Hi. Seaside operators and a few heritage parks keep asking us for a ride-on mechanical elephant of the 1950s sort, and I'd like us to build 20 a year. It should amble along a promenade with eight children up, 30 kg each at most, so 240 kg in all. It needn't really step, but nobody should see how it moves. One attendant on foot leads it from the left side of its head. Customers want a small petrol engine they can hear, governed to 2400 rpm so people can still talk. The ears should flap for a four-hour afternoon on a 12 V battery.

It goes no faster than 5 km/h. Promenades climb up to 1 in 20, fall sideways up to 1 in 40, and the paving can put one front foot 40 mm higher than the other. It must turn round in 7.5 m. If the attendant lets go, it stops by itself within a metre on the level and holds on the slope. Children board from the operators' own steps, which have a platform at 1.15 m, so their feet should rest at that height. Give each child 300 mm of seat. Whatever keeps them in must leave the 25 mm finger gap of EN 349 to fixed parts where their hands rest. Expect salt air, sand and the odd shower, with a shed at night.

To fit that shed it must stay within 3.1 m long, 1.4 m wide and 1.8 m high without riders, and under 280 kg empty. We're an ordinary small ride builder: joinery, machining, welding, paint and upholstery in house, and the usual outside suppliers for castings, mouldings, cutting, plating and printing.

The designer's answer:

I start with weight. Frame, drive, front end, skin and seat come to about 78 + 64 + 49 + 13 + 48 = 252 kg by my group estimates. The specification carries a lower estimate, 220 kg, but I use the heavier figure for loads. With 240 kg of children that is 490 kg, nearly half of it seated at 1.4 m. On a 1 in 20 climb, with 2.5 % for rolling, the wheels need 490 × 9.81 × 0.075 × 0.18 = 65 N m.

Legs that step would have to balance this tall load on two or three feet, so I hide wheels in stiff legs. Each foot has two 360 × 75 mm barrow tyres inside a canvas sleeve whose cuff ends 80 mm above the ground. A soft fringe, slit into tails, is sewn inside the cuff and hangs to 45 mm above the ground. Wheelbase is 1300 mm and the feet stand 550 mm apart.

**Seating on a narrow back**

Eight children astride in one row need 8 × 300 = 2400 mm, far more than the wheelbase. Two lengthwise benches, back to back, need half of that. The bench is 1352 mm long, with 1328 mm between its end panels, so each child gets 332 mm. The footboards' tops lie at 1149 mm, level with the boarding steps.

The seat unit is a welded tube frame with routed plywood, and four M10 bolts hold it, so it lifts off for work on the drive. Each of its four feet passes about 288 × 9.81 / 4 = 706 N to the side rails. These are 60 × 40 × 5 mm angle with the long leg upright. From the seat alone the worst moment is about 151 N m, or 36 MPa on 4.25 cm³. A one-sided load could double that to 72 MPa, against a yield of 235. The drive's weight, the angle's twist and the bolt holes are still to be added.

A lap bar closes each bench. It is 22 × 2.5 mm tube in S355, pivoted at both ends, with a sprung index plunger behind the seat. The plunger should hold about 400 N at the bar, still to be tested. That is 118 N m, and 175 MPa in the one arm that takes it. Shut, the bar passes 30 mm over the end rail; its arms pass 31 mm outside it. Disc springs press the bar's hubs on friction washers, so that it stays where it is put. Laid singly they would give about 7 N m, hardly more than the 6.2 N m of the bar's weight. I lay them in pairs for 14, at a stiffer swing.

**A front end that follows the ground**

Four feet on a rigid chassis would lift one off bad paving. Steering each front leg separately would need a linkage and a head that turns by itself. I make front legs, head and trunk one unit that steers through 30 degrees each way and rocks 5 degrees each way. Across 550 mm, 5 degrees is 48 mm. The attendant steers directly by a grip reached through an opening under the left ear.

The unit turns on a 32 mm swivel pin in two bronze bushes under a thrust bearing, and rocks on a 20 mm pin above. The hard case is a kerb. At its peak the engine puts 310 N m on the rear wheels, a thrust of 1720 N, and the front axles meet it 588 mm below the rocking pin. That is 1010 N m. Bushes 50 mm apart would each see 20 kN. So I add a 32 mm ball 529 mm above the pin, running in a crosswise slot under the spine tube. It takes the same moment with 1.9 kN and leaves steering and rocking free. A leaning post and a bolted stay carry the ball from the front cross beam.

Free rocking would leave the rear feet alone to keep the body from rolling. Two sprung bronze plungers, 150 mm either side, hold it level. Each spring is squeezed 34.5 mm at 42 N/mm, about 1450 N, so nothing moves below 215 N m.

**Thirty-six to one, and letting go**

At 5 km/h or less, 2400 rpm must come down a long way. Belts of 75 to 300 mm and two chain stages of 15 to 45 teeth give 36 to 1. The wheels turn at 67 rpm, which is 4.5 km/h. A stock 163 cc engine gives 2 kW, or 8 N m. At 85 % efficiency that is 240 N m at the wheels against the 65 needed. A differential splits the drive, and a chain runs down each rear leg to a sprocket between its two tyres.

A centrifugal clutch lets go only when the engine slows, so releasing the grip would also have to close the throttle. Instead the engine stands on a swivelling plate. Pushing the grip forward pulls the plate and tightens two V-belts; letting go slackens them. The cable works through a spring squeezed 58 mm at 6.6 N/mm, about 380 N, so belt stretch changes the tension little.

The same grip holds off two brakes by their own cables. Each half shaft has a 180 mm drum and a sprung shoe pressed with about 860 N. With a friction of 0.35 that is 0.35 × 860 × 90/180 × 3 = 450 N at each rear foot. The grip pays out 47 mm of cable. A new lining needs 8.4 mm to reach its drum and a bare shoe 36 mm, so wear never leaves a brake hanging on its cable.

**Making twenty a year**

No press tool pays at this number. The frame is S235 angle and tube, sawn or bent and welded, with laser-cut plates. Pins and axles are turned. Guards and the tank's drip pan are folded aluminium. Engine, differential, bearings, chains, pulleys and wheels are bought.

Moulded fibreglass would suit the head and rump and stand rain better. I choose fabric scrim pasted 4 mm thick over a block, because the block is the only tool and an operator can patch the shell. The rest of the hide is painted canvas. At full lock the chest's rear edge, 434 mm from the swivel axis, moves about 2 × 434 × sin 15 = 225 mm from the flank, so four canvas leaves make a bellows there.

The 3.5 l tank hangs at the rear, away from the engine, in a pan that drains out of the belly. The exhaust runs through a flexible hose, because the engine swings, and leaves between the hind legs. The sheathed cables and the loom cross close to the swivel axis.

**Putting it together**

Chassis and rear legs are welded and painted first, then take axles, engine, shafts, belts, chains and guards. The front unit is built up separately and raised so that its ball enters the slot, and the rocking pin goes through. The back stay passes behind the front chassis member, so it is bolted in afterwards. Skin follows, then the seat. With the seat off, the flank cover unzips for work on the drive. To change a front wheel, two bolts release the foot's hoop with its cuff and fringe, the sleeve is rolled up and the axle nut comes off.

**Against the brief**

- Load: the seat's share asks little of the side rails, but their full stress is still to be worked out, and the whole frame load tested.
- Seat and footrest: 332 mm and 1149 mm. Met.
- Size: about 2.77 m long and 1.62 m high; 1.24 m wide, and at most 1.29 m while the lap bars swing. Met.
- Mass: 252 kg estimated as drawn, which leaves 28 for what must be added. To be weighed.
- Hidden motion: the cuffs alone would show the lowest 80 mm of the tyres. The fringes still leave 45, so that a 40 mm step in the paving passes under them. Not met. Whatever hangs lower must brush such a step without being drawn under the tyres, and its cloth and length are still to be found by trial.
- Climb: 240 N m against 65. Met.
- Speed: 4.5 km/h at 2400 rpm, but 5 km/h comes at 2650. A sealed stop must hold the governor to 2400 with the throttle lever fully open. Speed is then to be measured, empty and downhill too.
- Uneven paving: 48 mm. Met laden. Empty, at 40 mm the springs take (1450 + 11 × 42) × 150 / 550 = 521 N off one rear foot, whose even share is 618 N, against 1200 laden. Springs of 85 N/mm with the same preload would take 650 N and leave it with no weight. A cross fall takes more. To be tested there, with the rear feet weighed; if one lifts, the springs need less preload.
- Turning: the outer end rail sweeps a circle of about 6.5 m. Met.
- Stopping: 900 N stops 490 kg in about 0.43 m once the shoes bear. Only the rear feet brake, and braking unloads them, so grip may set the distance. To be tested.
- Holding on 1 in 20: 240 N needed, and one foot alone gives 450. Met by calculation.
- Finger gap: 30 mm at the rails, and about 27 if welding, bending and play take 3. That 3 is a guess, so the 25 isn't shown yet: tolerances and the bar's sag must be added up, and its arms lengthened if they take more than 5. Not met at the stop pegs behind the rear end frame, below the seat: they close on the bar, and a reaching hand could find them. A guard must cover them, and I have still to work out a mouth that lets the bar in, keeps fingers out and makes no new trap.
- Ears: four hours at 1.5 A take 6 Ah. A new 9 Ah battery gives about 7.5 at that rate. Met on paper when new. Aged to 80 % it only just lasts, so the motor's current must be measured and the battery's renewal worked out from it.
- Cross fall: seated evenly, I estimate it steady to about 12 degrees. Four children standing on one footboard could tip it at about 5. The 1 in 40 is 1.4 degrees. To be tilt tested.
- Weather: sealed bearings, a felt ring at the swivel and paint. Bare, the pasted shells would soak, so they must be varnished inside, outside and along every cut edge before the paint. Chains, shafts and pins are bare or only blackened, and their protection from salt is still to be chosen. To be tested.

Some weaknesses can't stay as they are. It is top-heavy, so both benches must be filled evenly and no adult may stand on a footboard. Boarding isn't safe yet: each footboard needs a folding prop. Its lap bar must stay locked until that stands on the ground, and the prop must stay down until the bar is locked again. The link between the two, and a prop that finds its footing on uneven paving, are still to be worked out. Direct steering passes kerbs to the hand, perhaps 310 N for a 20 mm step. A steering damper, sized by trial, must take the jolt. It only slows a lasting push, so steps must be met square on. Nothing stops the attendant driving with a lap bar open. Switches must stop the engine if the grip goes forward with a bar open or a prop down. Their places, and wiring that parts when the seat lifts off, are to be worked out along with the props.

The model that follows doesn't yet have the props and their locks, the damper, the switches, the guard over the pegs, the longer fringe, the governor's stop, the shells' varnish or the salt protection for chains, shafts and pins. I won't release it before all of them are in.

design.py (build123d, millimetres) builds the pieces and their assembly, and ends with product, the parts list, where each made piece names the folder of its shop programs. Its other words: bodies: what moves as one, the first standing still; joins: how the copies of a body hold; joints: a tree, each at 0 in the pose drawn; stops: copies that meet at the end of a range; loops: pins that close a linkage; couples: gears, screws, belts and cables; followers: pushed along until they touch; rolls: how it runs on the floor; springs: their two ends; cables: drawn only; order: each copy with the way it comes from, and how far; show: about six seconds of the product at work; along: threaded on before the wire is fixed; slings: cloth or cord fast to two bodies; carries: the load of its use; yearly: how many are made in a year; spec: the ratings, loads, sizes and flows of such a product; drives: what moves each axis; tools: tool points with their payload; harnesses: wires and cables with their ends, holds and runs, cut to length. Part 1 of 6:

FILE: design.py
import functools
import math
from bisect import bisect

from build123d import *


def sin(angle):
    return math.sin(math.radians(angle))


def cos(angle):
    return math.cos(math.radians(angle))


def tan(angle):
    return math.tan(math.radians(angle))


# ---------------------------------------------------------------- main sizes
# The elephant heads toward -y, its left side is +x, and the steering axis stands at x = y = 0.
WHEELBASE = 1300
LEG_X = 275  # middle of a foot
TYRE_D, TYRE_W = 360, 75  # barrow tyre 3.00-8
AXLE_Z = TYRE_D / 2

# ---------------------------------------------------------------- skin
# These are the sizes of the blocks; canvas and paper lie on them.
CANVAS = 2  # painted and doubled
PAPER = 4  # head, jaw and rump
BELLY_Z, BELLY_X = 600, 430  # lower edge of flanks, chest and rump
BACK_Z, BACK_R, FLANK_LEAN = 1350, 350, 5
BACK_X = BELLY_X - (BACK_Z - BACK_R - BELLY_Z) * tan(FLANK_LEAN) - BACK_R / cos(FLANK_LEAN)  # middle of the back's arcs
CUFF_Z, CUFF_H, CUFF_R, CUFF_PLEATS, CUFF_PLEAT = 80, 75, 208, 26, 4
HEM_Z, HEM_R = 135, CUFF_R + CANVAS
FRINGE_Z, FRINGE_TAILS = 45, 60  # it hangs from the cuff, and clears the ground when the front unit rocks
WINDOW_YS, WINDOW_ZS, WINDOW_R = (100, 1115), (755, 1022), 25  # engine access behind each side cloth
CLOTH_YS, CLOTH_ZS, CLOTH_R = (-153, 1170), (635, 1111), 260
NECK_Y, CHEEK_Z, MOUTH_Y = -430, 975, -660  # seams of the head; behind the ears it is canvas
THROAT_Y, NECK_RISE = -320, 0.45
# A bellows of flat leaves joins chest and flanks. It opens by 290 mm; full lock asks 225
FLANK_Y, LEAVES, LEAF_W, LEAF_Z = -52, 4, 90, BELLY_Z + 45
CHEST_Y = FLANK_Y - LEAVES * CANVAS
ZIP_YS, ZIP_W = (25, 1160), 30  # the flanks are zipped between two fixed bands and come off for work on the drive
VENT_ANGLES, VENT_ARC, VENT_YS = (6, 21, 36), 10, [(220, 580), (700, 1060)]  # the engine's hot air leaves the back under the seat
HAND_HOLE_X = 246  # the head is open under each ear
HEAD_Y = -610

# Sleeve rows: z, middle x, half width, front y, rear y, about the foot's middle.
FRONT_LEG = [(120, 0, HEM_R, -HEM_R, HEM_R), (160, 0, HEM_R, -HEM_R, HEM_R), (225, 0, 214, -215, 215), (320, -4, 207, -205, 205), (420, -22, 197, -190, 190),
             (520, -48, 208, -195, 195), (615, -54, 208, -208, 208)]
REAR_LEG = [(120, 0, HEM_R, -HEM_R, HEM_R), (160, 0, HEM_R, -HEM_R, HEM_R), (230, 0, 210, -218, 210), (330, -4, 192, -240, 196), (440, -16, 188, -305, 198),
            (540, -40, 198, -370, 212), (BELLY_Z, -50, 205, -400, 220), (615, -50, 205, -405, 220)]
# A hoop holds each sleeve's top: middle x, radius, y of the middles of its front and rear arcs, z
FRONT_THIGH, REAR_THIGH = (-54, CUFF_R, 0, 0, BELLY_Z - 45), (-30, 185, -215, 30, BELLY_Z - 5)
# Folds: bearing from dead ahead and height of one end, the same of the other, sag, width, depth.
FRONT_LEG_FOLDS = [(60, 365, 250, 350, 0, 11, 7), (95, 440, 205, 475, 12, 16, 6), (100, 405, 175, 420, -8, 13, 3), (110, 585, 160, 495, 8, 26, 6), (150, 545, 225, 565, 14, 15, 3),
                   (70, 260, 150, 205, 10, 13, 4), (140, 215, 230, 260, 14, 13, 4), (55, 520, 115, 470, 6, 12, 4),
                   (-125, 350, 65, 362, 0, 11, 7), (-100, 470, 5, 500, 14, 13, 5), (-90, 255, 30, 280, 16, 12, 4), (-45, 205, 55, 215, 6, 10, 3), (-60, 560, 40, 550, 10, 11, 4)]
REAR_LEG_FOLDS = [(0, 330, 190, 345, 0, 16, 6), (170, 340, 370, 325, 0, 16, 6), (20, 500, 130, 430, 16, 24, 5), (110, 480, 230, 520, 18, 22, 5), (40, 230, 160, 245, 14, 20, 4), (-110, 450, -10, 480, 14, 22, 5)]
CHEST_FOLDS = [(62, 1030, 42, 1290, 15, 30, 9), (52, 830, 30, 1280, -10, 32, 9), (72, 1080, 58, 1260, 8, 26, 5), (44, 880, 66, 730, 12, 28, 6), (8, 665, 68, 720, 32, 26, 7), (69, 720, 68, 1070, 0, 15, 6),
               (40, 962, 72, 1018, 0, 15, 5), (39, 850, 41, 1200, 0, 16, 5), (36, 885, 56, 785, 8, 15, 6)]  # the last four are the shoulder's seams
CHEST_FOLDS += [(-a1, z1, -a0, z0, *rest) for a0, z0, a1, z1, *rest in CHEST_FOLDS] + [(-46, 800, 46, 800, 55, 30, 6)]
HEAD_FOLDS = [(-7, z + 14, end, z - 50, 5, 10, 4) for z, end in ((1258, 27), (1214, 25), (1171, 23), (1124, 19))]  # chevrons over the trunk
HEAD_FOLDS += [(17, 990, 78, 1280, -30, 15, 9), (28, 1062, 88, 1106, 6, 11, 3.5), (26, 1002, 98, 1048, 10, 10, 3.5)]  # cheekbone, and the hollow under it
# Chest and rump rows: z, how far they stand out, how full the section is, depth of the cleft between the legs.
CHEST = [(500, 170, 0.5, 110), (BELLY_Z, 208, 0.5, 95), (670, 228, 0.48, 35), (740, 262, 0.4, 0), (850, 285, 0.3, 0), (1000, 285, 0.2, 0), (1400, 285, 0.2, 0)]
RUMP = [(500, 216, 0.54, 80), (BELLY_Z, 216, 0.54, 75), (700, 240, 0.45, 40), (850, 265, 0.3, 8), (1000, 270, 0.2, 0), (1400, 270, 0.2, 0)]
# The chest's rings: share of the way, y and z of the middle, forward lean.
CHEST_RINGS = [(0, 200, 1010, 20), (0.62, -90, 1152, 42), (0.76, -250, 1220, 20), (1, -445, 1250, 0)]
# Masses of the head's left half: middle, half sizes, fullness.
SKULL = [((0, -632, 1290), (236, 288, 300), 2.5), ((100, -622, 1492), (128, 212, 124), 2.1), ((0, -480, 1185), (200, 225, 228), 2.3),
         ((0, -540, 1070), (175, 225, 162), 2.3), ((0, -745, 1100), (150, 190, 185), 2.6), ((185, -548, 1270), (92, 98, 145), 2.5)]
SKULL_BLEND, SNOUT_BLEND, CROWN_GROOVE_R, CROWN_NOTCH = 36, 70, 26, 24
# Snout rows: z, middle y, radius. Trunk rows: middle y, z, radius, angle of the section from level.
SNOUT = [(860, -985, 118), (CHEEK_Z, -972, 122), (1080, -950, 122), (1190, -890, 122), (1290, -840, 118), (1400, -795, 100), (1500, -760, 40)]
TRUNK = [(-970, 990, 124, 0), (-972, CHEEK_Z, 124, 0), (-989, 850, 113, 0), (-1010, 740, 97, 0), (-1032, 635, 78, 0), (-1056, 525, 63, 0), (-1068, 415, 55, 0), (-1062, 305, 50, 12),
         (-1025, 210, 48, 35), (-960, 148, 45, 60), (-900, 129, 41, 82), (-862, 128, 37, 90), (-840, 128, 29, 90), (-826, 128, 20, 90)]
TRUNK_TIP_Y = -840
TRUNK_SEAMS = (160, 630)  # from its root
TRUNK_GATHERS = [(25, -10, 105, 150, 0, 13, 5), (62, -10, 135, 110, 0, 12, 4)]  # folds down each side of its root; heights are from the root
TRUNK_RINGS = (16, 0.13, 0.052, 2.2)  # count, first and pitch as shares of the length, depth
EYE_Y, EYE_Z, EYE_TURN = -812, 1275, -27
EYE_W, EYE_H, LID_W, LID_T, LID_BASE = 116, 88, 12, 9, 4  # outer oval of the lids
PUPIL_W, PUPIL_H, PUPIL_T = 50, 30, 10
NAPE_Y, NAPE_Z, NAPE_TURN, NAPE_SEAT = -463, 1125, 14, 56  # second seat of each head shell
# The cap's left half in plan, from its point on the forehead to its back.
CAP_EDGE = [(0, -912), (62, -885), (112, -840), (178, -772), (213, -620), (180, -525), (105, -468), (0, -452)]
CAP_POINT = 0.06  # its point is blunted by this share of the first stretch
BRAID_W, BRAID_T = 22, 2
# Ear rows: z, then x and y of the front edge and of the rear edge.
EAR = [(975, 250, -622, 268, -594), (1040, 252, -642, 300, -556), (1110, 250, -648, 345, -530), (1190, 246, -650, 372, -492), (1275, 243, -662, 362, -470),
       (1362, 246, -625, 378, -462), (1425, 241, -590, 318, -505), (1490, 231, -556, 248, -530)]
EAR_PLEAT, EAR_TURN, EAR_SEAM_Z = 14, -38, 1290  # above the seam's height the front edge lies on the head
EAR_FLAP = (0.66, 1280, 26)  # its top folds over in a flap: share of the width and height of the flap's point, how far it stands out
EAR_WAY = (cos(EAR_TURN), sin(EAR_TURN), 0)
# Tail rows: z, middle y behind the rear axle, radius
TAIL = [(440, 268, 8), (480, 272, 24), (540, 278, 32), (620, 284, 20), (760, 292, 22), (900, 298, 29), (1000, 307.5, 32), (1080, 296, 27), (1150, 262, 10)]
# ---------------------------------------------------------------- stock
def round_stock(d, wall=0):
    return {"type": "tube", "d": d, "wall": wall} if wall else {"type": "round", "d": d}


def box_stock(w, h, wall):
    return {"type": "box", "w": w, "h": h, "wall": wall, "r": 2 * wall}


def coil(outer, wire, coils, free, fitted, ends="closed"):
    return {"outer": outer, "wire": wire, "active_coils": coils, "free_length": free, "fitted_length": fitted, "ends": ends}


ANGLE_W, ANGLE_T, BEAM_W, BAR_W, RAIL_W = 38, 5, 60, 25, 30
POST_D, FRAME_D, SEAT_D, HOOP_D, GUARD_RAIL_D, ROD_D, WIRE_D = 34, 25, 22, 19, 16, 8, 6
ANGLE = {"type": "angle", "w": ANGLE_W, "h": ANGLE_W, "wall": ANGLE_T}
SIDE_ANGLE = {"type": "angle", "w": 40, "h": BEAM_W, "wall": ANGLE_T}
BEAM, BAR, RAIL = box_stock(BEAM_W, BEAM_W, 3), box_stock(BAR_W, BAR_W, 2), box_stock(RAIL_W, RAIL_W, 2)
POST_TUBE, FRAME_TUBE, SEAT_TUBE = round_stock(POST_D, 3), round_stock(FRAME_D, 2), round_stock(SEAT_D, 2)
HOOP_TUBE, GUARD_TUBE, ROD, WIRE = round_stock(HOOP_D, 1.5), round_stock(GUARD_RAIL_D, 2), round_stock(ROD_D), round_stock(WIRE_D)
LAP_D, UPRIGHT_W = 22, 20
UPRIGHT = box_stock(UPRIGHT_W, UPRIGHT_W, 2)
SEAT_FRAME_TUBE, LAP_TUBE = round_stock(SEAT_D, 3), round_stock(LAP_D, 2.5)
FRAME_BEND_R = 55
THICK, PLATE, THIN, SHEET = 10, 6, 4, 1.5  # the gauges of plate
CLEAR = {4: 4.5, 5: 5.5, 6: 6.6, 8: 9, 10: 11, 12: 13.5}  # ISO 273 clearance holes
SIDES = (1, -1)  # left, right

# ---------------------------------------------------------------- standard parts
PITCH = {5: 0.8, 6: 1, 8: 1.25, 10: 1.5, 12: 1.75, 16: 2, 20: 2.5}
FLANGE_HEAD = {5: (8, 5.4, 11.8, 1), 6: (10, 6.6, 14.2, 1.1), 8: (13, 8.1, 18, 1.2), 10: (15, 9.2, 22.3, 1.5), 12: (16, 11.5, 26.6, 1.8)}  # DIN 6921: flats, height, flange, its edge
LOCK_NUT = {6: (10, 5.2, 7), 16: (24, 14.8, 19.6), 20: (30, 18, 24)}  # ISO 7040: flats, hexagon's height, height
WASHER = {8: (8.4, 16, 1.6), 16: (17, 30, 3), 20: (21, 37, 3)}  # ISO 7089: bore, outside, thickness
WIDE_WASHER = (8.4, 24, 2)  # ISO 7093
SHAFT_D, SHAFT_FIT, KEY_W, KEY_H, KEY_SUNK, SHORT_KEY, LONG_KEY = 25, 0.02, 8, 7, 4, 25, 50  # DIN 6885 keys
KEY_TOP = SHAFT_D / 2 - KEY_SUNK + KEY_H
BLOCK_H, BLOCK_L, BLOCK_W, BLOCK_BOLTS, BLOCK_FOOT, BLOCK_TOP = 36.5, 140, 38, 105, 15, 71  # pillow block UCP205
RING_D, RING_L, RING_SHORT = 33.7, 34.1, 14.3  # its inner ring
GRUB_Z, GRUB_TURNS, GRUB_L, SET_SCREW_L = RING_L - RING_SHORT - 5, (60, -60), 5, 8
CHAIN_PITCH, ROLLER_D, CHAIN_INSIDE, LINK_H, LINK_T, TOOTH_T = 12.7, 8.51, 7.75, 11.8, 1.7, 7.2  # ISO 606 08B-1
BELT_W, BELT_H, BELT_TOP, BELT_FLANK, BELT_LENGTH, GROOVE_PITCH = 13, 8, 3.3, 20, 1530, 15  # A section
SPLIT_PIN_D, SPLIT_PIN_END = 5, 8  # ISO 1234: its hole, and from there to the pin's end
SHOULDER_D, SHORT_SHOULDER, LONG_SHOULDER, LAP_SHOULDER_D, LAP_SHOULDER = 8, 6, 100, 12, 30
SHOULDER_SCREW = {SHOULDER_D: (6, 11, 13, 5.5), LAP_SHOULDER_D: (10, 16, 18, 9)}  # ISO 7379: thread, its length, head, its height
PIVOT_HOLE, PIVOT_SLOT, STUD_HOLE = SHOULDER_D + 0.2, SHOULDER_D + 0.4, 6.2  # for its shoulder, and for its thread
BOSS_D, BOSS_THREAD = 16, 15
TAPPING_HOLE = 4.1  # for a 4.8 sheet-metal screw

# ---------------------------------------------------------------- chassis
DECK_Z = 800
POST_X = 117  # rear posts, each side of the foot's middle
CHASSIS_X = LEG_X + POST_X + POST_D / 2
FRONT_MEMBER_X, BEARER_X, CROSS_Y = 402, 238, 283
ANGLE_HOLE = 22  # bolt line, from an angle's heel
RAIL_Y, RAIL_REAR_Y = (WHEELBASE - BEAM_W) / 2, WHEELBASE - BEAM_W / 2
HOOP_YS, HOOP_FOOT_X = (-(BEAM_W + HOOP_D) / 2, 640, WHEELBASE), 394
SPINE_Z = BACK_Z - HOOP_D - FRAME_D / 2
SPINE = [(22, SPINE_Z), (WHEELBASE + 60, SPINE_Z), (WHEELBASE + 170, 1130), (WHEELBASE + 170, DECK_Z - BEAM_W / 2), (WHEELBASE + BEAM_W / 2, DECK_Z - BEAM_W / 2)]
SOLE_Z, SOLE_W = AXLE_Z + BLOCK_H, 44  # plates that carry the rear axles' bearings
BRACE_Y, BRACE_LEAN = 34, 19
# Each inner post is braced too, between tyre and tray, into the bearer's corner under the half shaft: foot and head of the left brace
INNER_BRACE = ((LEG_X - POST_X, WHEELBASE - BRACE_Y, SOLE_Z + THICK), (BEARER_X - ANGLE_T - GUARD_RAIL_D / 2 - 1, 1175, DECK_Z - ANGLE_T))
FOOT_HOOP_R = CUFF_R - ROD_D / 2
FOOT_HOOP_Z = AXLE_Z - BEAM_W / 2 - THIN - ROD_D / 2
THIGH_STAY_D = 10
FRONT_THIGH_STAY_Z, THIGH_STAY_Z = [hoop[-1] - (ROD_D + THIGH_STAY_D) / 2 for hoop in (FRONT_THIGH, REAR_THIGH)]
THIGH_STAY, BESIDE_POST = round_stock(THIGH_STAY_D), (POST_D + THIGH_STAY_D) / 2
REAR_STAY_X, STAY_BEND_R, FRONT_STAY_W, FRONT_STAY_BOLTS = POST_X + (SOLE_W + ROD_D) / 2, 45, 36, 64
SHIELD_Y, SHIELD_L, SHIELD_BARS, SHIELD_BAR_L, SHIELD_SCREW_X = 590, 500, 300, 180, 75
SHIELD_T = 1
SHIELD = [(-240, -90), (-110, -SHIELD_T / 2), (110, -SHIELD_T / 2), (240, -90)]

# ---------------------------------------------------------------- swivel
STEER, ROCK = 30, 5
PIN_Z, PIN_D, PIN_FIT, PIN_HOLE, PIN_L, PIN_HEAD = DECK_Z - 32, 20, 0.05, 20.25, 60, (30, 5)
TONGUE_T, TONGUE_D, TONGUE_PLAY, LUG_R, LUG_W, ROCK_BUSH_D = 25, 50, 0.5, 24, 90, 26
LUG_Y = (TONGUE_T + TONGUE_PLAY) / 2
COLLAR_Z, COLLAR_T = PIN_Z - 36, 10
THRUST_BORE, THRUST_D, THRUST_H, THRUST_SUNK = 35, 52, 12, 4  # bearing 51107
JOURNAL_D, JOURNAL_FIT, BUSH_D, BUSH_L = 32, 0.06, 40, 25  # the room between the bushes is packed with grease
BUSH_TIGHT, ROCK_BUSH_TIGHT, BUSH_CLOSES = 0.08, 0.07, 0.06  # a bush is bored larger by what the press closes it
ROCK_BUSH_BORE = PIN_D + BUSH_CLOSES + 0.1  # easy, so that the ball and not this bush takes the legs' fore-and-aft moment
FELT_T = 10  # squeezed by a fifth
HOUSING_D, HOUSING_L, HOUSING_HOLE, SWIVEL_PLAY = 70, 80, 70.2, 0.3
SWIVEL_END = [(20, 29), (16.5, 5)]  # thread and relief
SWIVEL_THREAD_L = sum(length for _, length in SWIVEL_END)
HOUSING_TOP = COLLAR_Z - THRUST_H + THRUST_SUNK
HOUSING_Z = HOUSING_TOP - HOUSING_L
PEG_R, PEG_D, PEG_HOLE, PEG_SLOT, PEG_L = 70, 24, 24.25, 25, 90  # steering stop, through both walls of the cross beam
BALL_D, BALL_SLOT, BALL_FOOT, BALL_SPIGOT = 32, 32.5, 26, 20
SLOTTED_L, SLOTTED_YS, SLOTTED_T = 200, (-BEAM_W / 2, 60), 20
SLOTTED_Z, HOOP_TAB = SPINE_Z - FRAME_D / 2 - SLOTTED_T, (50, 40)
# Two posts and two diagonals tie the slotted housing to the chassis: foot and head of the left ones.
HOUSING_POST, HOUSING_DIAGONAL = ((215, 0, DECK_Z + BEAM_W), (86, -4, SLOTTED_Z)), ((385, 775, DECK_Z), (76, 38, SLOTTED_Z))
BALL_Z = SPINE_Z - FRAME_D / 2 - SLOTTED_T / 2 + 1
BALL_TRAVEL = (BALL_Z - PIN_Z) * sin(ROCK + 1)  # the rocking stops meet first

# ---------------------------------------------------------------- front legs and head frame
YOKE_X, YOKE_Z, YOKE_W, YOKE_H = 305, 680, 100, 50  # the cross beam
YOKE = box_stock(YOKE_H, YOKE_W, 3)
# A preloaded plunger each side holds the body level up to 215 N m; beyond that it gives, until its flange meets the rocking stop.
PLUNGER_X, PLUNGER_D, PLUNGER_FLANGE, PLUNGER_DOME_R, PLUNGER_SPIGOT = 150, 41.4, 10, 100, (25, 5)
ROCK_STOP_TUBE, RUB_W, RUB_Z = round_stock(48, 3), 36, YOKE_Z + YOKE_H / 2 + THICK
PLUNGER_H = DECK_Z + BEAM_W - LONG_SHOULDER - RUB_Z
PLUNGER_TRAVEL = PLUNGER_X * tan(ROCK) + (PLUNGER_DOME_R + RUB_Z - PIN_Z) * (1 / cos(ROCK) - 1)
ROCK_SPRING = coil(40, 6.3, 10, 136.5, LONG_SHOULDER - BEAM["wall"] + PLUNGER_SPIGOT[1])
FRONT_POST_Y, FOOT_BLOCK_L = 27, 100
HUB_L, RIM_D, RIM_W = 75, 203, 48
AXLE_END, AXLE_PLAY = [(16, 22), (13, 3), (16, 3)], 0.2  # thread, relief and washer seat
AXLE_THREAD_L = sum(length for _, length in AXLE_END)
FRONT_AXLE_HALF = BEAM_W / 2 + HUB_L + AXLE_PLAY
NECK_X, NECK_UP_Y, NECK_Z, BROW_Y, NAPE_TUBE_Y, NAPE_TUBE_Z = 70, -145, 1100, EYE_Y - (BAR_W + FRAME_D) / 2, -375, 1225
NECK_BAR_Y, NECK_BAR_L = NECK_UP_Y + (BAR_W + FRAME_D) / 2, 180
NECK = [(-YOKE_W / 2, YOKE_Z), (NECK_UP_Y, YOKE_Z), (NECK_UP_Y, 955), (-330, NECK_Z), (BROW_Y, NECK_Z)]
# Ball post and back stay stand on stubs of the cross beam and aim at the ball: a triangle for its 1900 N when the engine stalls against a kerb.
POST_LEAN, STUB_TUBE, STUB_END = 13, box_stock(YOKE_H, YOKE_H, 3), 160
POST_L = (BALL_Z - YOKE_Z - YOKE_H / 2) / cos(POST_LEAN)
BACK_STAY_W, BACK_STAY_BOLTS, STAY_HOLE, APEX_PLATE = 26, (125, POST_L - 25), 10.2, (45, 145)  # measured from the ball


def from_ball(down, ahead=0, end=-1):
    """y and z of a place so far down the ball post, or with end = 1 down the back stay."""
    return end * (down * sin(POST_LEAN) + ahead * cos(POST_LEAN)), BALL_Z - down * cos(POST_LEAN) + ahead * sin(POST_LEAN)


NECK_BAR_Z = BALL_Z + BAR_W / 2 - BAR["r"] + (NECK_BAR_Y + BAR_W / 2 - BAR["r"]) / tan(POST_LEAN) + (FRAME_D / 2 + BAR["r"]) / sin(POST_LEAN)  # it lies against the ball post
HEAD_TUBE = [from_ball(220, FRAME_D), from_ball((BALL_Z - NAPE_TUBE_Z) / cos(POST_LEAN) + FRAME_D * tan(POST_LEAN), FRAME_D), (NAPE_TUBE_Y, NAPE_TUBE_Z), (NAPE_TUBE_Y, 1400),
             (-480, 1500), (BROW_Y, 1500), (BROW_Y, 1050), (-980, 900), (-1068, 480), (-1062, 250), (-985, 150), (-890, 128)]
PAD_D, PAD_T = 40, 4
TRUNK_RING_ROWS, RING_CORNER, RING_EASE = (2, 3, 5), 12, 11  # rows of TRUNK that have a ring

# ---------------------------------------------------------------- drive
# 2400 rpm at the crank; belts 4:1 and two chains 3:1 give 67 rpm at the wheels, 4.5 km/h.
SMALL_PULLEY, LARGE_PULLEY, SMALL_TEETH, LARGE_TEETH = 75, 300, 15, 45
PULLEY_X, PULLEY_W, PULLEY_HUB_L, PULLEY_SCREW = 128, 35, 47, 41
HUB_D, SPROCKET_L, WHEEL_SPROCKET_L = 45, 28, 29
ENGINE_X, CRANK_Y, BED_Z = 120, 435, 700  # its flange, its shaft and its feet
CRANK_H, CRANK_D, CRANK_L, CRANK_KEY, CRANK_KEY_L = 106, 20, 53, 5, 40
CRANK_Z, CRANK_KEY_TOP = BED_Z + CRANK_H, (CRANK_D + CRANK_KEY) / 2
ENGINE_FEET, ENGINE_FOOT_T, ENGINE_FLANGE = [(x, y) for x in (-37, -113) for y in (-66, 96)], 15, 92
FLANGE_THREADS = [(0, ENGINE_FLANGE / 2 * cos(a), CRANK_H + ENGINE_FLANGE / 2 * sin(a)) for a in (135, 225, 315, 45)]
SILENCER_PORT, SILENCER_BOLTS, MAGNETO_PLUG, FUEL_INLET = (-52, 232, 275), 50, (-100, -89, 140), (-215, 202, 215)
# The down pipe swings with the engine. A long flexible hose, in line with both, leads on to the tail pipe, which blows out between the rear legs.
EXHAUST_TUBE, EXHAUST_BEND_YS, EXHAUST_END = round_stock(25, 1.5), (110, 12), (-ENGINE_X - SILENCER_PORT[0], 128, -255)  # from the silencer's port
TAIL_PIPE_Z, HANGER_SCREWS, GASKET_T, HOSE_SOCKET_D, HOSE_SOCKET_L = BED_Z + SILENCER_PORT[2] + EXHAUST_END[2], 40, 1.5, 28, 26
TAIL_PIPE = [(1235, TAIL_PIPE_Z), (WHEELBASE + 5, TAIL_PIPE_Z), (WHEELBASE + 180, 430)]
CROSS_SHAFT_Z, CROSS_SHAFT_X, BLOCK_X = DECK_Z + BLOCK_H, 240, BEARER_X - ANGLE_HOLE
MAIN_CHAIN_X, MAIN_LINKS, LEG_LINKS = -45, 76, 140
GROOVES = [(PULLEY_W + side * GROOVE_PITCH) / 2 for side in SIDES]
SPROCKET_KEY, REAR_WHEEL_X, FRONT_WHEEL_X = (SPROCKET_L - TOOTH_T) / 2, (WHEEL_SPROCKET_L + HUB_L) / 2, (BEAM_W + HUB_L) / 2
AXLE_KEYS = [(0, SHORT_KEY), (REAR_WHEEL_X, LONG_KEY), (-REAR_WHEEL_X, LONG_KEY)]
COUNTER_KEYS = [(MAIN_CHAIN_X + SPROCKET_KEY, SHORT_KEY), (PULLEY_X + PULLEY_HUB_L / 2, LONG_KEY)]
DIFF_D, DIFF_L, HALF_SHAFT_X = 110, 140, 302
INNER_BLOCK_X, STUB_BEARER_L = 90, 166  # each half shaft has a second bearing beside the case, so that the case takes no bending
IDLER_Z, IDLER_W, IDLER_BORE, IDLER_RING, IDLER_BRACKET_W = 690, 18, 12, 20, 84
IDLER_SLACK, IDLER_TAKE_UP = 5, 31  # its slot each way from a new chain; it takes up two pitches
AXLE_SPACER, IDLER_SPACER = round_stock(32, 3), round_stock(IDLER_RING, 3.5)
BED_PIVOT_Y, BED_PIVOT_Z, BED_TILT = CRANK_Y + 20, BED_Z - 40, 8
BED_LUG_X, BED_L, BED_T, BED_FLANGE, BED_PLAY = 204, 230, 5, 65, 1
BED_WINDOW_X, BED_WINDOW = -95, (150, 120)  # under the engine's fan
BED_SECTION = [(side * (BED_LUG_X - BED_PLAY - BED_T / 2), BED_Z - BED_PIVOT_Z - down) for side, down in ((-1, BED_FLANGE), (-1, BED_T / 2), (1, BED_T / 2), (1, BED_FLANGE))]
BED_ROD_X = BED_LUG_X + PLATE + WASHER[20][2] + 3 + SPLIT_PIN_END
HORN_X, SPRING_Z, CABLE_Z = 176, BED_PIVOT_Z + 175, BED_PIVOT_Z + 250
SPRING_X = HORN_X - ANGLE_HOLE
RETURN_SPRING = coil(36, 2.5, 10, 135, 65)
SPRING_SEAT_T, SPRING_SPIGOT, SPRING_STUB = 4, (30, 10), (10, ANGLE_T - 1)
STUB_HOLE = SPRING_STUB[0] + 0.3
ROPE_D, SHEATH_D, SHEATH_SOCKET, CABLE_BORE = 2.5, 6, 6.5, 3.2  # the Bowden cables of clutch and brakes
ADJUSTER_L, ADJUSTER_HEAD, ADJUSTER_OUT = 55, 10, 10  # each sheath ends in a hollow screw, which takes up belt stretch or lining wear
# An arm holds the drive cable's sheath well ahead of the horn and half way up its swing: the rope leaves within 3 degrees.
CABLE_ARM_Y, CABLE_ARM_RISE, CABLE_ARM_W, ROPE_WINDOW = 135, 6.5, 40, 18
CABLE_ARM = [(HORN_X + BED_T / 2, CROSS_Y - ANGLE_T), (HORN_X + BED_T / 2, CABLE_ARM_Y + BED_T / 2), (SPRING_X - 16, CABLE_ARM_Y + BED_T / 2)]
HORN_Y = CROSS_Y + RETURN_SPRING["fitted_length"] + 2 * SPRING_SEAT_T
CLUTCH_GIVE, CLUTCH_GUIDE_L, CLUTCH_GUIDE_OUT = 8, 60, 5
FORK_L, FORK_W, FORK_SLOT, FORK_PIN = 24, 13, 6, 6  # the drive cable's toggle terminal
CLUTCH_SPRING = coil(24, 3.2, 18, 138, LONG_SHOULDER - CLUTCH_GIVE - CLUTCH_GUIDE_OUT - ANGLE_T - WIDE_WASHER[2])
KEEPER_H, KEEPER_D = 86, 12  # a bolt above the plate's pivot carries the slack belts, and is the plate's back stop
# Each half shaft has its own drum and spring: 860 N on a shoe give 450 N at that foot's tyres, forward or back.
DRUM_D, DRUM_W, DRUM_X, SHOE_W = 180, 32, 172, 30
# Each shoe is held off by its own cable from the grip. Let go, the grip pays out 47 mm: 8.4 bring a new lining to the drum, 36 a bare shoe.
LINING_T, LINING_ARC, LINING_GAP = 6, 40, 1.8
SHOE_R = DRUM_D / 2 + LINING_T
BRAKE_PIVOT = (-104, -58)  # ahead of the drum's middle, and under it
BRAKE_SWING = math.degrees(LINING_GAP / -BRAKE_PIVOT[1])
BRAKE_LEVER_R, BRAKE_SPRING_ARM, BRAKE_CABLE_ARM = 17, 180, 270
BRAKE_SPRING, SPRING_EAR = coil(26, 3.2, 28, 128, 215, "hooks"), (9, 16, 6)  # length, height and hole of the ears that it hooks into
STUD_BORE, BRAKE_STUD = 12.5, [(30, BEARER_X - ANGLE_T - DRUM_X - PLATE / 2), (PIN_D, PLATE + 0.3)]
BACK_STOP_X, CABLE_EYE_T, CABLE_EYE_L = 182, 3, 32
CABLE_POST_X, CABLE_POST_TOP = BEARER_X - ANGLE_W - UPRIGHT_W / 2, 14  # in the corner of cross member and bearer
LEVER_SLOT, LEVER_SLOT_BACK = (14, 90), 15  # in each guard's top, long enough for a bare shoe
# Guards and tray are bolted together on the bearers; they have feet between the pillow blocks.
GUARD_X, GUARD_FOOT_X, GUARD_TOP, TRAY_Z, GUARD_END_Y = 193, BEARER_X - 6, 1010, 630, RAIL_REAR_Y - 12
GUARD_FEET, GUARD_BOLTS = [(690, 805), (975, 1045)], (745, 1000)
BELT_GUARD_Y, TRAY_Y = 385, 675
BELT_GUARD, CHAIN_GUARD = [[(side * GUARD_FOOT_X, DECK_Z + 1.5 * SHEET), (side * GUARD_X, DECK_Z + 1.5 * SHEET), (side * GUARD_X, GUARD_TOP), (edge, GUARD_TOP)]
                           for side, edge in ((1, PULLEY_X - 4), (-1, MAIN_CHAIN_X + 25))]
TRAY_HALF = [(GUARD_X, TRAY_Z), (GUARD_X, DECK_Z + SHEET / 2), (GUARD_FOOT_X, DECK_Z + SHEET / 2)]
TRAY = [(-x, z) for x, z in TRAY_HALF[::-1]] + TRAY_HALF
# A leg chain's case reaches down into the sleeve; its first three edges are turned in.
CHAIN_CASE = [(1250, 885), (990, 885), (990, 660), (1065, 470), (1340, 470), (1250, 745)]
CASE_X, CASE_DEPTH, CASE_BOLTS = HALF_SHAFT_X + 4, 58, [(y, DECK_Z - ANGLE_W / 2) for y in (1005, 1180)]
# The tank hangs under the spine, clear of the engine, and is filled from outside, behind the seat.
TANK, TANK_Y, TANK_BOLTS, TANK_BAR_W, TANK_EAR_T = (240, 130, 120), 1225, (140, 180), 20, 3
TANK_TOP = SPINE_Z - FRAME_D / 2 - THIN
FILLER_X, FILLER_D, FILLER_HOLE, FILLER_H, FILLER_THREAD = 70, 40, 46, 85, 12
# Its tap is on its right end, and a rod leads out through the canvas to a handle behind the seat.
FUEL_TAP, TAP_D, TAP_SPIGOT, TAP_ROD_X, TAP_HANDLE, TAP_ROD_HOLE = (-TANK[0] / 2 - 20, 35, 12 - TANK[2]), 16, 30, -395, 45, 16  # from the middle of its top
TAP_Y, TAP_Z = TANK_Y + FUEL_TAP[1], TANK_TOP + FUEL_TAP[2]
# A pan under tank and tap walls them off from engine and exhaust; a hose drains it out of the belly, outside the tray.
PAN_XS, PAN_WALL_Y, PAN_FLOOR, PAN_RIM = (-215, TANK[0] / 2 + 12), TANK[1] / 2 + 10, -TANK[2] - 24, 24
PAN_HALF = [(PAN_WALL_Y, PAN_FLOOR + SHEET / 2), (PAN_WALL_Y, -TANK_EAR_T - SHEET / 2), ((TANK_BOLTS[1] + TANK_BAR_W) / 2, -TANK_EAR_T - SHEET / 2)]
PAN = [(-y, z) for y, z in PAN_HALF[::-1]] + PAN_HALF
DRAIN_TUBE, DRAIN_AT, DRAIN_L = round_stock(10, 1.5), (-200, 45, PAN_FLOOR), 22
HOSE_TIES, DRAIN_TIES = [(940, 985), (760, 935)], [(1120, 965), (960, 925), (800, 885)]  # on the chain guard
# The battery stands on a shelf behind the left side cloth, beside its fuse and charging socket.
BATTERY, BATTERY_AT, STRAP_W, STRAP_T, STRAP_R, STRAP_FOOT = (151, 65, 94), (305, 350), 25, 2, 3, 24
SHELF_W, SHELF_YS, SHELF_H, SHELF_TOP = 185, (290, 500), 55, DECK_Z + SHEET
SHELF_SECTION = [(SHELF_YS[0], DECK_Z + SHEET / 2), (SHELF_YS[1] - SHEET / 2, DECK_Z + SHEET / 2), (SHELF_YS[1] - SHEET / 2, DECK_Z + SHELF_H)]
BATTERY_PAD, BATTERY_PAD_SQUEEZED, BATTERY_PLAY = 6, 4, 1
STRAP_SCREWS = BATTERY[1] + 2 * (STRAP_FOOT - 8)
STRAP_LEG = (BATTERY[1] + BATTERY_PLAY + STRAP_T) / 2
STRAP_HALF = [(STRAP_LEG, BATTERY[2] + BATTERY_PAD_SQUEEZED + STRAP_T / 2), (STRAP_LEG, STRAP_T / 2), (BATTERY[1] / 2 + STRAP_FOOT, STRAP_T / 2)]
STRAP_SECTION = [(-y, z) for y, z in STRAP_HALF[::-1]] + STRAP_HALF
STRAP_BOLTS = [(BATTERY_AT[0], BATTERY_AT[1] + end * STRAP_SCREWS / 2, SHELF_TOP) for end in SIDES]
BATTERY_TAGS, BATTERY_TAG = [(-60, 22), (60, 22)], (8, 8, 6)  # plus, minus
SHELF_TIE, DESK_TIES, TIE_HOLE, TIE_BRIDGE = (280, 425), [(35, -505), (35, -610)], 5, 12  # each cable tie passes through two holes

# ---------------------------------------------------------------- controls and ears
DESK_Z, DESK_T, DESK_XS, DESK_YS, PANEL_H = NECK_Z + FRAME_D / 2, 3, (-80, 180), (-690, -476), 75
DESK_TOP = DESK_Z + DESK_T
PANEL_Z = DESK_TOP + 48
PANEL_THREADS = {"stop": 22, "lanyard": 16, "toggle": 12, "fuse": 12, "socket": 12}
DESK_PARTS, SHELF_PARTS, SHELF_PART_Z = {"lanyard": 100, "toggle": 20}, {"fuse": 290, "socket": 360}, DECK_Z + 33  # x of each
PANEL_DEPTH, SOCKET_DEPTH, PANEL_THREAD_L = 40, 20, 12
DESK_SECTION = [(DESK_YS[1], DESK_Z + DESK_T / 2), (DESK_YS[0] - DESK_T / 2, DESK_Z + DESK_T / 2), (DESK_YS[0] - DESK_T / 2, DESK_TOP + PANEL_H)]
STOP_AT, STOP_BRACKET_W = (233, -730, PANEL_Z), 34  # the stop button stands out of the left cheek, ahead of the ear, by more than its travel
STOP_BRACKET = [(135, DESK_YS[0] - 1.5 * DESK_T), (STOP_AT[0] - DESK_T / 2, DESK_YS[0] - 1.5 * DESK_T), (STOP_AT[0] - DESK_T / 2, STOP_AT[1] - STOP_BRACKET_W / 2)]
# One grip, in line with the hand hole, steers and drives. Pushed forward, it draws 47 mm of the three cables and ends near dead centre, where 50 N hold it.
GRIP_X, GRIP_L, GRIP_LEAN, LEVER_SWING, LEVER_Y, LEVER_H = 145, 200, 32, 70, -565, 30
LEVER_Z = DESK_TOP + LEVER_H
LEVER_ARM, LEVER_RISE = 64, 12
HUB_X, LEVER_HUB_L = 75, LONG_SHOULDER - THIN - 1
# The ropes pass through a trunnion that turns between two cranks. It draws them by their nipples, and a slack rope slides through.
TRUNNION_X, TRUNNION_D, TRUNNION_HOLE, CRANK_GAP, ROPE_PITCH = HUB_X + 24, 12, 12.2, 30, 9
ROPE_XS = {"right": -ROPE_PITCH, "drive": 0, "left": ROPE_PITCH}
E_CLIP, CLIP_GROOVE, CLIP_LAND = (9, 18.5, 1.1), 1.15, 3  # DIN 6799: groove, outside, thickness
CLIP_X = CRANK_GAP / 2 + THIN + 0.4
# The sheaths end far behind the pivot, in a block that is tilted to the ropes' mean slope: they leave its bell mouths within 5 degrees.
SHEATH_Y, SHEATH_TILT, SHEATH_BLOCK, SOCKET_L, BELL_MOUTH = LEVER_Y + 300, 7, (36, 44), 5, 6
THROTTLE_AT, THROTTLE_SCREWS, THROTTLE_H, THROTTLE_SWING = (-10, -560), 56, 20, 60
DESK_BOLTS = [(THROTTLE_AT[0], THROTTLE_AT[1] + end * THROTTLE_SCREWS / 2, DESK_TOP) for end in SIDES]
# The ear gear is raked so that its pivots lie along the ears' seams, just inside them. Each lever leaves the head by a hole of its own, well above the hand hole.
EAR_GEAR_AT, EAR_RAKE, EAR_PIVOT_X, EAR_CRANK = (0, -590, 1470), 27, 200, 76  # on the bracket's top face
EAR_BOSS, STOP_BOSS = (-510, 1450, 68, 51), (-742, 1155, 82, 51)  # open-topped bosses of the head: y, z, radius at the foot, height
EAR_PAD_D = 24
WIPER_SWING, MOTOR_CRANK = 20, EAR_CRANK / 2  # the ears swing half as far
EAR_LEVER_Z, TIE_ROD_Z = WASHER[8][2], THIN + 2 * WASHER[8][2]  # their undersides, above the bracket
EAR_BRACKET_YS, WIPER_X = (-34, 16), -60
WIPER_SHAFT, WIPER_FLATS, WIPER_SCREWS, WIPER_L = 8, 6.5, 60, 100

# ---------------------------------------------------------------- seat unit
FRAME_YS = (-170, 1160)  # end frames
FRAMES = 4
FRAME_STATIONS = [FRAME_YS[0] + (FRAME_YS[1] - FRAME_YS[0]) * k / (FRAMES - 1) for k in range(FRAMES)]
BENCH_Y, BENCH_L = sum(FRAME_YS) / 2, FRAME_YS[1] - FRAME_YS[0] + SEAT_D
TOE_X, HEEL_X, HEEL_Z, KNEE_Z, SHIN_SLOPE = 600, 413, 1126, 1380, 67  # middle line of a frame
SHIN_L = (KNEE_Z - HEEL_Z) / sin(SHIN_SLOPE)
KNEE_X = HEEL_X - SHIN_L * cos(SHIN_SLOPE)
NOTCH_EAR = 4
SEAT_RAIL_X, SEAT_RAIL_Z, SEAT_RAIL_YS = 420, HEEL_Z - (SEAT_D + RAIL_W) / 2, (-196, 1250)
SEAT_POSTS, SEAT_FOOT_BOLT = 910, 40  # between the posts, and from a post to its bolt
SEAT_FOOT_X = CHASSIS_X - ANGLE_HOLE
SEAT_POST_H = SEAT_RAIL_Z - RAIL_W / 2 - DECK_Z - PLATE
SEAT_POST_LEAN = math.degrees(math.atan2(SEAT_RAIL_X - SEAT_FOOT_X, SEAT_POST_H))
PLY, SHIN_PLY, BACKREST_T, HOUSED = 12, 9, 18, 4
HOUSING_W = BACKREST_T + 0.3
SEAT_W, SEAT_BOLT_X, SEAT_Z = 660, 260, KNEE_Z + SEAT_D / 2 + PLY
FOOTBOARD_X, FOOTBOARD_W, SHIN_BOARD_W, SHIN_BOLT = 512, 156, 264, 142
END_RAIL_X, END_RAIL_Z, GUARD_BEND_R, LAP_BEND_R = 359, 1545, 40, 44
END_RAIL_OUT = (BENCH_L + GUARD_RAIL_D) / 2
UPRIGHT_X, UPRIGHT_TOP = 262, END_RAIL_Z - GUARD_RAIL_D / 2  # they tie each end rail to its frame, and carry the end panel
END_PANEL_W, END_PANEL_H, END_PANEL_SCREWS, END_PANEL_OUT = 568, UPRIGHT_TOP - SEAT_Z - 5, 70, BENCH_L / 2
END_PANEL_Z = UPRIGHT_TOP - END_PANEL_H / 2
PLUG_CAP, PLUG_L, PLUG_RIB_DEPTHS = 4, 11, (2, 5, 8)
PLUG_RIB, RAIL_PLUG_RIB = 0.2, 0.04
POLE_Z, POLE_L, KNOB_D, KNOB_SPIGOT = END_RAIL_Z + (GUARD_RAIL_D + SEAT_D) / 2, BENCH_L + 60, 56, 25
BACKREST_H, BACKREST_SCREWS = POLE_Z - SEAT_D / 2 - 1 - SEAT_Z + HOUSED, 360
BACKREST_Z = SEAT_Z - HOUSED + BACKREST_H / 2
BACKREST_SCREW_YS, END_PANEL_SCREW_ZS = [BACKREST_SCREWS * (k - 1.5) for k in range(4)], [END_PANEL_Z + end * END_PANEL_SCREWS / 2 for end in SIDES]
PILOT_D, PILOT_DEPTH = 3, 33
# Through its whole swing a lap bar keeps the 25 mm finger gap of EN 349 from the end rails; open, it stops above the riders' shoes.
LAP_Z, LAP_LEAN, LAP_SWING, LAP_BOSS_D, LAP_BOSS_L, LAP_BOSS_THREAD, LAP_CLEAR = 1300, 7, 112, 25, 45, 22, 30
LAP_X = HEEL_X - (LAP_Z - HEEL_Z) / tan(SHIN_SLOPE)
LAP_SHUT_Z = END_RAIL_Z + (GUARD_RAIL_D + LAP_D) / 2 + LAP_CLEAR
LAP_R = (LAP_SHUT_Z - LAP_Z) / cos(LAP_LEAN)
# Disc springs, laid in pairs, press each hub on a friction washer with 1700 N. The two hubs hold the bar's weight, so it never falls
LAP_HOLE, FRICTION_T, DISCS, DISC_T, DISC_FITTED = LAP_SHOULDER_D + 0.2, 2, 6, 0.9, 1.1  # DIN 2093 B 25, 1.6 high when free
LAP_HUB_L = LAP_SHOULDER - FRICTION_T - DISCS / 2 * (DISC_T + DISC_FITTED)
LAP_OUT = BENCH_L / 2 + LAP_BOSS_L + FRICTION_T + LAP_HUB_L / 2
END_RAIL_SLOPE = math.degrees(math.atan2(END_RAIL_Z - HEEL_Z, TOE_X - END_RAIL_X))
# Behind the seat, a sprung index plunger on each bar drops into a sector when the bar is shut and when it is open
LOCK_R, LOCK_AHEAD, LOCK_LUG_R, SECTOR_R, SECTOR_T, SECTOR_GAP, LAP_PEG_R = 65, 30, 16, 77, 5, 1, 63
LOCK_THREAD, LOCK_PITCH, LOCK_L, LOCK_PIN, LOCK_TRAVEL, LOCK_HEX, LOCK_KNOB = 20, 1.5, 33, 12, 12, (22, 10), (33, 32)
LOCK_HOLE, LOCK_TURNS = LOCK_PIN + 0.2, [LOCK_AHEAD - LAP_LEAN + swing for swing in (0, LAP_SWING)]  # outward from upright
LAP_PEG_TURNS = [-LAP_LEAN - math.degrees(math.asin((LAP_D + BOSS_D) / 2 / LAP_PEG_R)),  # one meets the bar, the other the plunger's lug
                 LOCK_TURNS[1] + math.degrees(math.acos((LOCK_R**2 + LAP_PEG_R**2 - (LOCK_LUG_R + BOSS_D / 2) ** 2) / (2 * LOCK_R * LAP_PEG_R)))]
SECTOR_OUT = LAP_OUT + THICK / 2 - LOCK_L - SECTOR_GAP - SECTOR_T  # its front face
CLOTH_SCREW_YS = [sum(CLOTH_YS) / 2 + 415 * (k - 1.5) for k in range(4)]


# ---------------------------------------------------------------- sculpting
def step(point, way, length):
    return tuple(p + w * length for p, w in zip(point, way))


def dot(a, b):
    return sum(p * q for p, q in zip(a, b))


def unit(way):
    return step((0, 0, 0), way, 1 / math.hypot(*way))


def spaced(first, last, count):
    return [first + (last - first) * k / (count - 1) for k in range(count)]


def ease(share):
    share = min(max(share, 0), 1)
    return share * share * (3 - 2 * share)


def solve(error, low, high):
    """Where a rising error passes zero."""
    for _ in range(40):
        low, high = ((low + high) / 2, high) if error((low + high) / 2) < 0 else (low, (low + high) / 2)
    return low


def faired(rows):
    """A smooth curve through rows, as a function of their first column."""
    keys = [row[0] for row in rows]
    rates = [[(v - u) / (b[0] - a[0]) for u, v in zip(a[1:], b[1:])] for a, b in zip(rows, rows[1:])]
    slopes = [rates[0], *([2 * p * q / (p + q) if p * q > 0 else 0 for p, q in zip(a, b)] for a, b in zip(rates, rates[1:])), rates[-1]]

    def at(key):
        k = min(max(bisect(keys, key) - 1, 0), len(rows) - 2)
        h = keys[k + 1] - keys[k]
        t = min(max((key - keys[k]) / h, 0), 1)
        return [(1 + 2 * t) * (1 - t) ** 2 * a + t * (1 - t) ** 2 * h * p + t * t * (3 - 2 * t) * b + t * t * (t - 1) * h * q for a, b, p, q in zip(rows[k][1:], rows[k + 1][1:], slopes[k], slopes[k + 1])]

    return at


def blend(a, b, reach):
    """Two distances joined with a fillet."""
    return min(a, b) - max(reach - abs(a - b), 0) ** 3 / (6 * reach * reach)


def relief(folds, bearing, z, radius):
    """How far the folds lift the skin there: each is a ridge beside a furrow, and dies away at its ends."""
    lift = 0
    for a0, z0, a1, z1, sag, width, depth in folds:
        u, v = math.radians((bearing - (a0 + a1) / 2 + 180) % 360 - 180) * radius, z - (z0 + z1) / 2
        du, dv = math.radians(a1 - a0) * radius / 2, (z1 - z0) / 2
        along = (u * du + v * dv) / (du * du + dv * dv)
        if abs(along) < 1:
            across = ((v * du - u * dv) / math.hypot(du, dv) + sag * (1 - along * along)) / width
            lift += depth * across * math.exp((1 - across * across) / 2) * ease(2.5 * (1 - abs(along)))
    return lift

def reach_out(form, start, way):
    """Where a ray from inside leaves the form."""
    near = far = 0
    inside = outside = form(*start)
    while outside < 0:
        near, inside, far = far, outside, far + min(max(-0.6 * outside, 6), 80)
        outside = form(*step(start, way, far))
    for _ in range(3):
        mid = near + (far - near) * inside / (inside - outside)
        there = form(*step(start, way, mid))
        near, inside, far, outside = (mid, there, far, outside) if there < 0 else (near, inside, mid, there)
    return step(start, way, mid)


def dome_net(form, start, pole, side, up, across, upward):
    """Points on a form as seen from start: across and upward are lists of angles from the pole."""
    def way(u, v):
        angle = math.hypot(u, v) or 1e-9
        return tuple(p * cos(angle) + (s * u + w * v) * sin(angle) / angle for p, s, w in zip(pole, side, up))

    return [[reach_out(form, start, way(u, v)) for u in across] for v in upward]


def lifted(net, height, pull=None):
    """The net moved out along its normals, or to the same depth along one way."""
    rows, columns = len(net) - 1, len(net[0]) - 1
    ring = is_sleeve(net)

    def normal(i, j):
        a = step(net[i][(j + 1) % columns if ring else min(j + 1, columns)], net[i][(j - 1) % columns if ring else max(j - 1, 0)], -1)
        b = step(net[min(i + 1, rows)][j], net[max(i - 1, 0)][j], -1)
        way = unit((a[1] * b[2] - a[2] * b[1], a[2] * b[0] - a[0] * b[2], a[0] * b[1] - a[1] * b[0]))
        return way if pull is None else [p / dot(way, pull) for p in pull]

    return [[step(point, normal(i, j), height) for j, point in enumerate(row)] for i, row in enumerate(net)]


def sleeve_net(rows, folds, gores, hoop):
    section, net, (hoop_x, hoop_r, first, last, hoop_z) = faired(rows), [], hoop
    hoop_form = lambda x, y, z: math.hypot(x - hoop_x, y - min(max(y, first), last)) - hoop_r
    for z in spaced(rows[0][0], rows[-1][0], 100):
        x, half, front, rear = section(z)
        free = ease((z - CUFF_Z - CUFF_H) / 30) * ease((hoop_z - 15 - z) / 25)  # it is plain at both hoops
        net.append([])
        for a in spaced(-90, 270, gores + 1):
            deep = rear + (-front - rear) * ease(0.5 + cos(a))
            out = (half * sin(a), -deep * cos(a), 0)
            hanging, hooped = math.hypot(*out), math.dist((x, 0, z), reach_out(hoop_form, (x, 0, z), unit(out)))
            net[-1].append(step((x, 0, z), unit(out), hooped + (hanging - hooped) * ease((hoop_z - 15 - z) / 110) + free * relief(folds, a, z, HEM_R)))
    return net


def barrel(x, z):
    """Distance from the body's cross section."""
    x, z = abs(x) - BACK_X, z - BACK_Z + BACK_R
    return (math.hypot(max(x, 0), z) if z > x * tan(FLANK_LEAN) else x * cos(FLANK_LEAN) + z * sin(FLANK_LEAN)) - BACK_R


def body_end(section, x, out, z):
    """Distance from a rounded end of the barrel, which stands out from its last hoop."""
    deep, flat, cleft = section(z)
    deep -= cleft * math.exp(-(x / 95) ** 2)
    corner = min(BELLY_X * (1 - flat), BACK_R)
    return (math.hypot(max(1 + barrel(x, z) / corner, 0), max(out, 0) / deep) - 1) * 230


CHEST_SECTION, RUMP_SECTION, SNOUT_SECTION, EAR_SECTION = faired(CHEST), faired(RUMP), faired(SNOUT), faired(EAR)
CAP_OUTLINE = faired([(k, *point) for k, point in enumerate(CAP_EDGE)])


def skull_form(x, y, z):
    far, x = 1000, math.hypot(x, CROWN_GROOVE_R)
    for (cx, cy, cz), (a, b, c), n in SKULL:
        far = blend(far, ((abs((x - cx) / a) ** n + abs((y - cy) / b) ** n + abs((z - cz) / c) ** n) ** (1 / n) - 1) * min(a, b, c), SKULL_BLEND)
    return far


EYE_POINT = reach_out(skull_form, (0, EYE_Y, EYE_Z), (1, 0, 0))
NAPE_POINT = reach_out(skull_form, (0, NAPE_Y, NAPE_Z), (1, 0, 0))
SHELL_SEATS = [(EYE_POINT, EYE_TURN, EYE_W, EYE_H), (NAPE_POINT, NAPE_TURN, NAPE_SEAT, NAPE_SEAT)]


def face_form(x, y, z):
    middle, radius = SNOUT_SECTION(z)
    far = blend(skull_form(x, y, z), math.hypot(x, y - middle, max(z - SNOUT[-1][0], 0)) - radius, SNOUT_BLEND)
    if abs(far) > 40:
        return far
    far += CROWN_NOTCH * math.exp(-(x / 42) ** 2) * ease((z - 1490) / 100) * ease((NECK_Y - y) / 150)
    far -= relief(HEAD_FOLDS, math.degrees(math.atan2(abs(x), HEAD_Y - y)), z, 330)
    for point, turn, width, height in SHELL_SEATS:  # flat, for the eyes outside and the pads inside
        off = step((abs(x), y, z), point, -1)
        far += (dot(off, (cos(turn), sin(turn), 0)) - far) * ease((width + 6 - math.hypot(off[0], off[1], off[2] * width / height)) / (width / 2))
    return far


def head_form(x, y, z):
    return -blend(-face_form(x, y, z), z - CHEEK_Z + 70, 40)


def chest_form(x, y, z):
    share = ease((y - THROAT_Y) / 50)
    neck = skull_form(x, THROAT_Y, z + NECK_RISE * (y - THROAT_Y)) + max(THROAT_Y - y, 0) ** 2 / 160
    far = blend(body_end(CHEST_SECTION, x, -y, z), neck, 40 + 50 * share)
    if abs(far) < 30:
        far -= share * ease((z - BELLY_Z) / 40) * ease((CHEST_Y - y) / 50) * relief(CHEST_FOLDS, math.degrees(math.atan2(x, -y)), z, 400)
    if y < THROAT_Y + 50:
        far = blend(far, face_form(x, y, z) + 40 * share, 40)
    return -blend(-far, z - BELLY_Z + 90, 90)


def rump_form(x, y, z):
    return -blend(-body_end(RUMP_SECTION, x, y - WHEELBASE, z), z - BELLY_Z + 150, 160)


def swell(boss, y, z):
    middle_y, middle_z, radius, height = boss
    return height * ease(1 - math.hypot(y - middle_y, z - middle_z) / radius)


def head_net(*bosses):
    net = dome_net(head_form, (0, -790, 1220), (1, 0, 0), (0, 1, 0), (0, 0, 1), spaced(-95, 95, 49), [v - 9 * sin(v * 180 / 95) for v in spaced(-95, 95, 72)])  # closer over the wrinkles
    return [[(x + sum(swell(boss, y, z) for boss in bosses), y, z) for x, y, z in row] for row in net]


def jaw_net():
    return dome_net(skull_form, (0, -540, 1080), (0, 0, -1), (0, 1, 0), (1, 0, 0), spaced(-72, 78, 13), spaced(-72, 72, 36))


def chest_net():
    """Rings from behind the front hoop to inside the head; one line of points passes through each lower corner of the bellows."""
    ring, (edge, *_) = faired(CHEST_RINGS), reach_out(chest_form, (200, CHEST_Y, BELLY_Z), (1, 0, 0))

    def from_corner(t):
        y, z, lean = ring(t)
        return (CHEST_Y - y) * cos(lean) + math.hypot(edge, z - BELLY_Z) * sin(lean)

    corner = math.degrees(math.atan2(edge, ring(solve(from_corner, 0, 1))[1] - BELLY_Z))
    half = spaced(180, corner, 40) + [corner * (1 - share**1.5) for share in spaced(0, 1, 20)[1:]]
    return [[reach_out(chest_form, (0, y, z), (-sin(a) * cos(lean), -sin(lean), -cos(a) * cos(lean))) for a in half + [-a for a in half[-2::-1]]] for y, z, lean in map(ring, spaced(0, 1, 90))]


def rump_net():
    return dome_net(rump_form, (0, WHEELBASE - 260, 920), (0, 1, 0), (-1, 0, 0), (0, 0, 1), spaced(-62, 62, 25), spaced(-56, 62, 44))


def trunk_net():
    run = [0]
    for a, b in zip(TRUNK, TRUNK[1:]):
        run.append(run[-1] + math.dist(a[:2], b[:2]))
    section, (count, first, pitch, depth), net = faired([(s, *row) for s, row in zip(run, TRUNK)]), TRUNK_RINGS, []
    rings = [(-150 + 50 * (k % 3), run[-1] * (first + pitch * k) - 8 * (-1) ** k, 50 + 50 * (k % 3), run[-1] * (first + pitch * k) + 8 * (-1) ** k, 0, 10, depth) for k in range(count)]
    rings += [(a - 112, s, a + 112, s, 0, 9, 3.5) for s in TRUNK_SEAMS for a in (0, 180)]
    rings += [fold for a0, s0, a1, s1, *rest in TRUNK_GATHERS for fold in ((a0, s0, a1, s1, *rest), (-a1, s1, -a0, s0, *rest))]
    for s in spaced(0, run[-1], 200):
        y, z, radius, tilt = section(s)
        radii = [(a, radius + relief(rings, a, s, 80)) for a in spaced(180, -180, 33)]
        net.append([(r * sin(a), y - r * cos(a) * cos(tilt), z - r * cos(a) * sin(tilt)) for a, r in radii])
    return net


def ear_point(z, share):
    x0, y0, x1, y1 = EAR_SECTION(z)
    on_head = reach_out(skull_form, (0, y0, z), (1, 0, 0))[0] + swell(EAR_BOSS, y0, z) + PAPER
    x0 += (on_head - x0) * ease((z - EAR_SEAM_Z) / 100 + 1)
    point, point_z, proud = EAR_FLAP
    folded_over = ease((z - point_z - max(280 * (point - share), 150 * (share - point))) / 40)
    pleat = EAR_PLEAT * ((y1 - y0) / 200) ** 1.5 * (1 - cos(900 * share)) * (1 - share / 3)
    flap_out = proud * math.sqrt((y1 - y0) / 200) * sin(180 * share)
    return x0 + (x1 - x0) * share + pleat + (flap_out - pleat) * folded_over, y0 + (y1 - y0) * share, z


def ear_net():
    return [[ear_point(z, share) for share in spaced(0, 1, 31)] for z in spaced(EAR[0][0], EAR[-1][0], 36)]


def cuff_net():
    """A band that is plain where it is sewn, and gathered into pleats below."""
    radius = lambda a, gather: CUFF_R - gather * CUFF_PLEAT * (1 - cos(CUFF_PLEATS * a + 60 * sin(5 * a)))
    rows = ((CUFF_Z - 10, 1), (CUFF_Z + CUFF_H / 3, 0.8), (CUFF_Z + 2 * CUFF_H / 3, 0), (CUFF_Z + CUFF_H + 10, 0))
    return [[(radius(a, gather) * sin(a), -radius(a, gather) * cos(a), z) for a in spaced(0, 360, 5 * CUFF_PLEATS + 1)] for z, gather in rows]


def on_crown(x, y):
    return reach_out(face_form, (x, y, 1340), (0, 0, 1))


def cap_net():
    edges = [CAP_OUTLINE(k) for k in spaced(CAP_POINT, len(CAP_EDGE) - 1.3, 30)]
    return [[on_crown(share * half, y) for share in spaced(-1, 1, 25)] for half, y in edges]
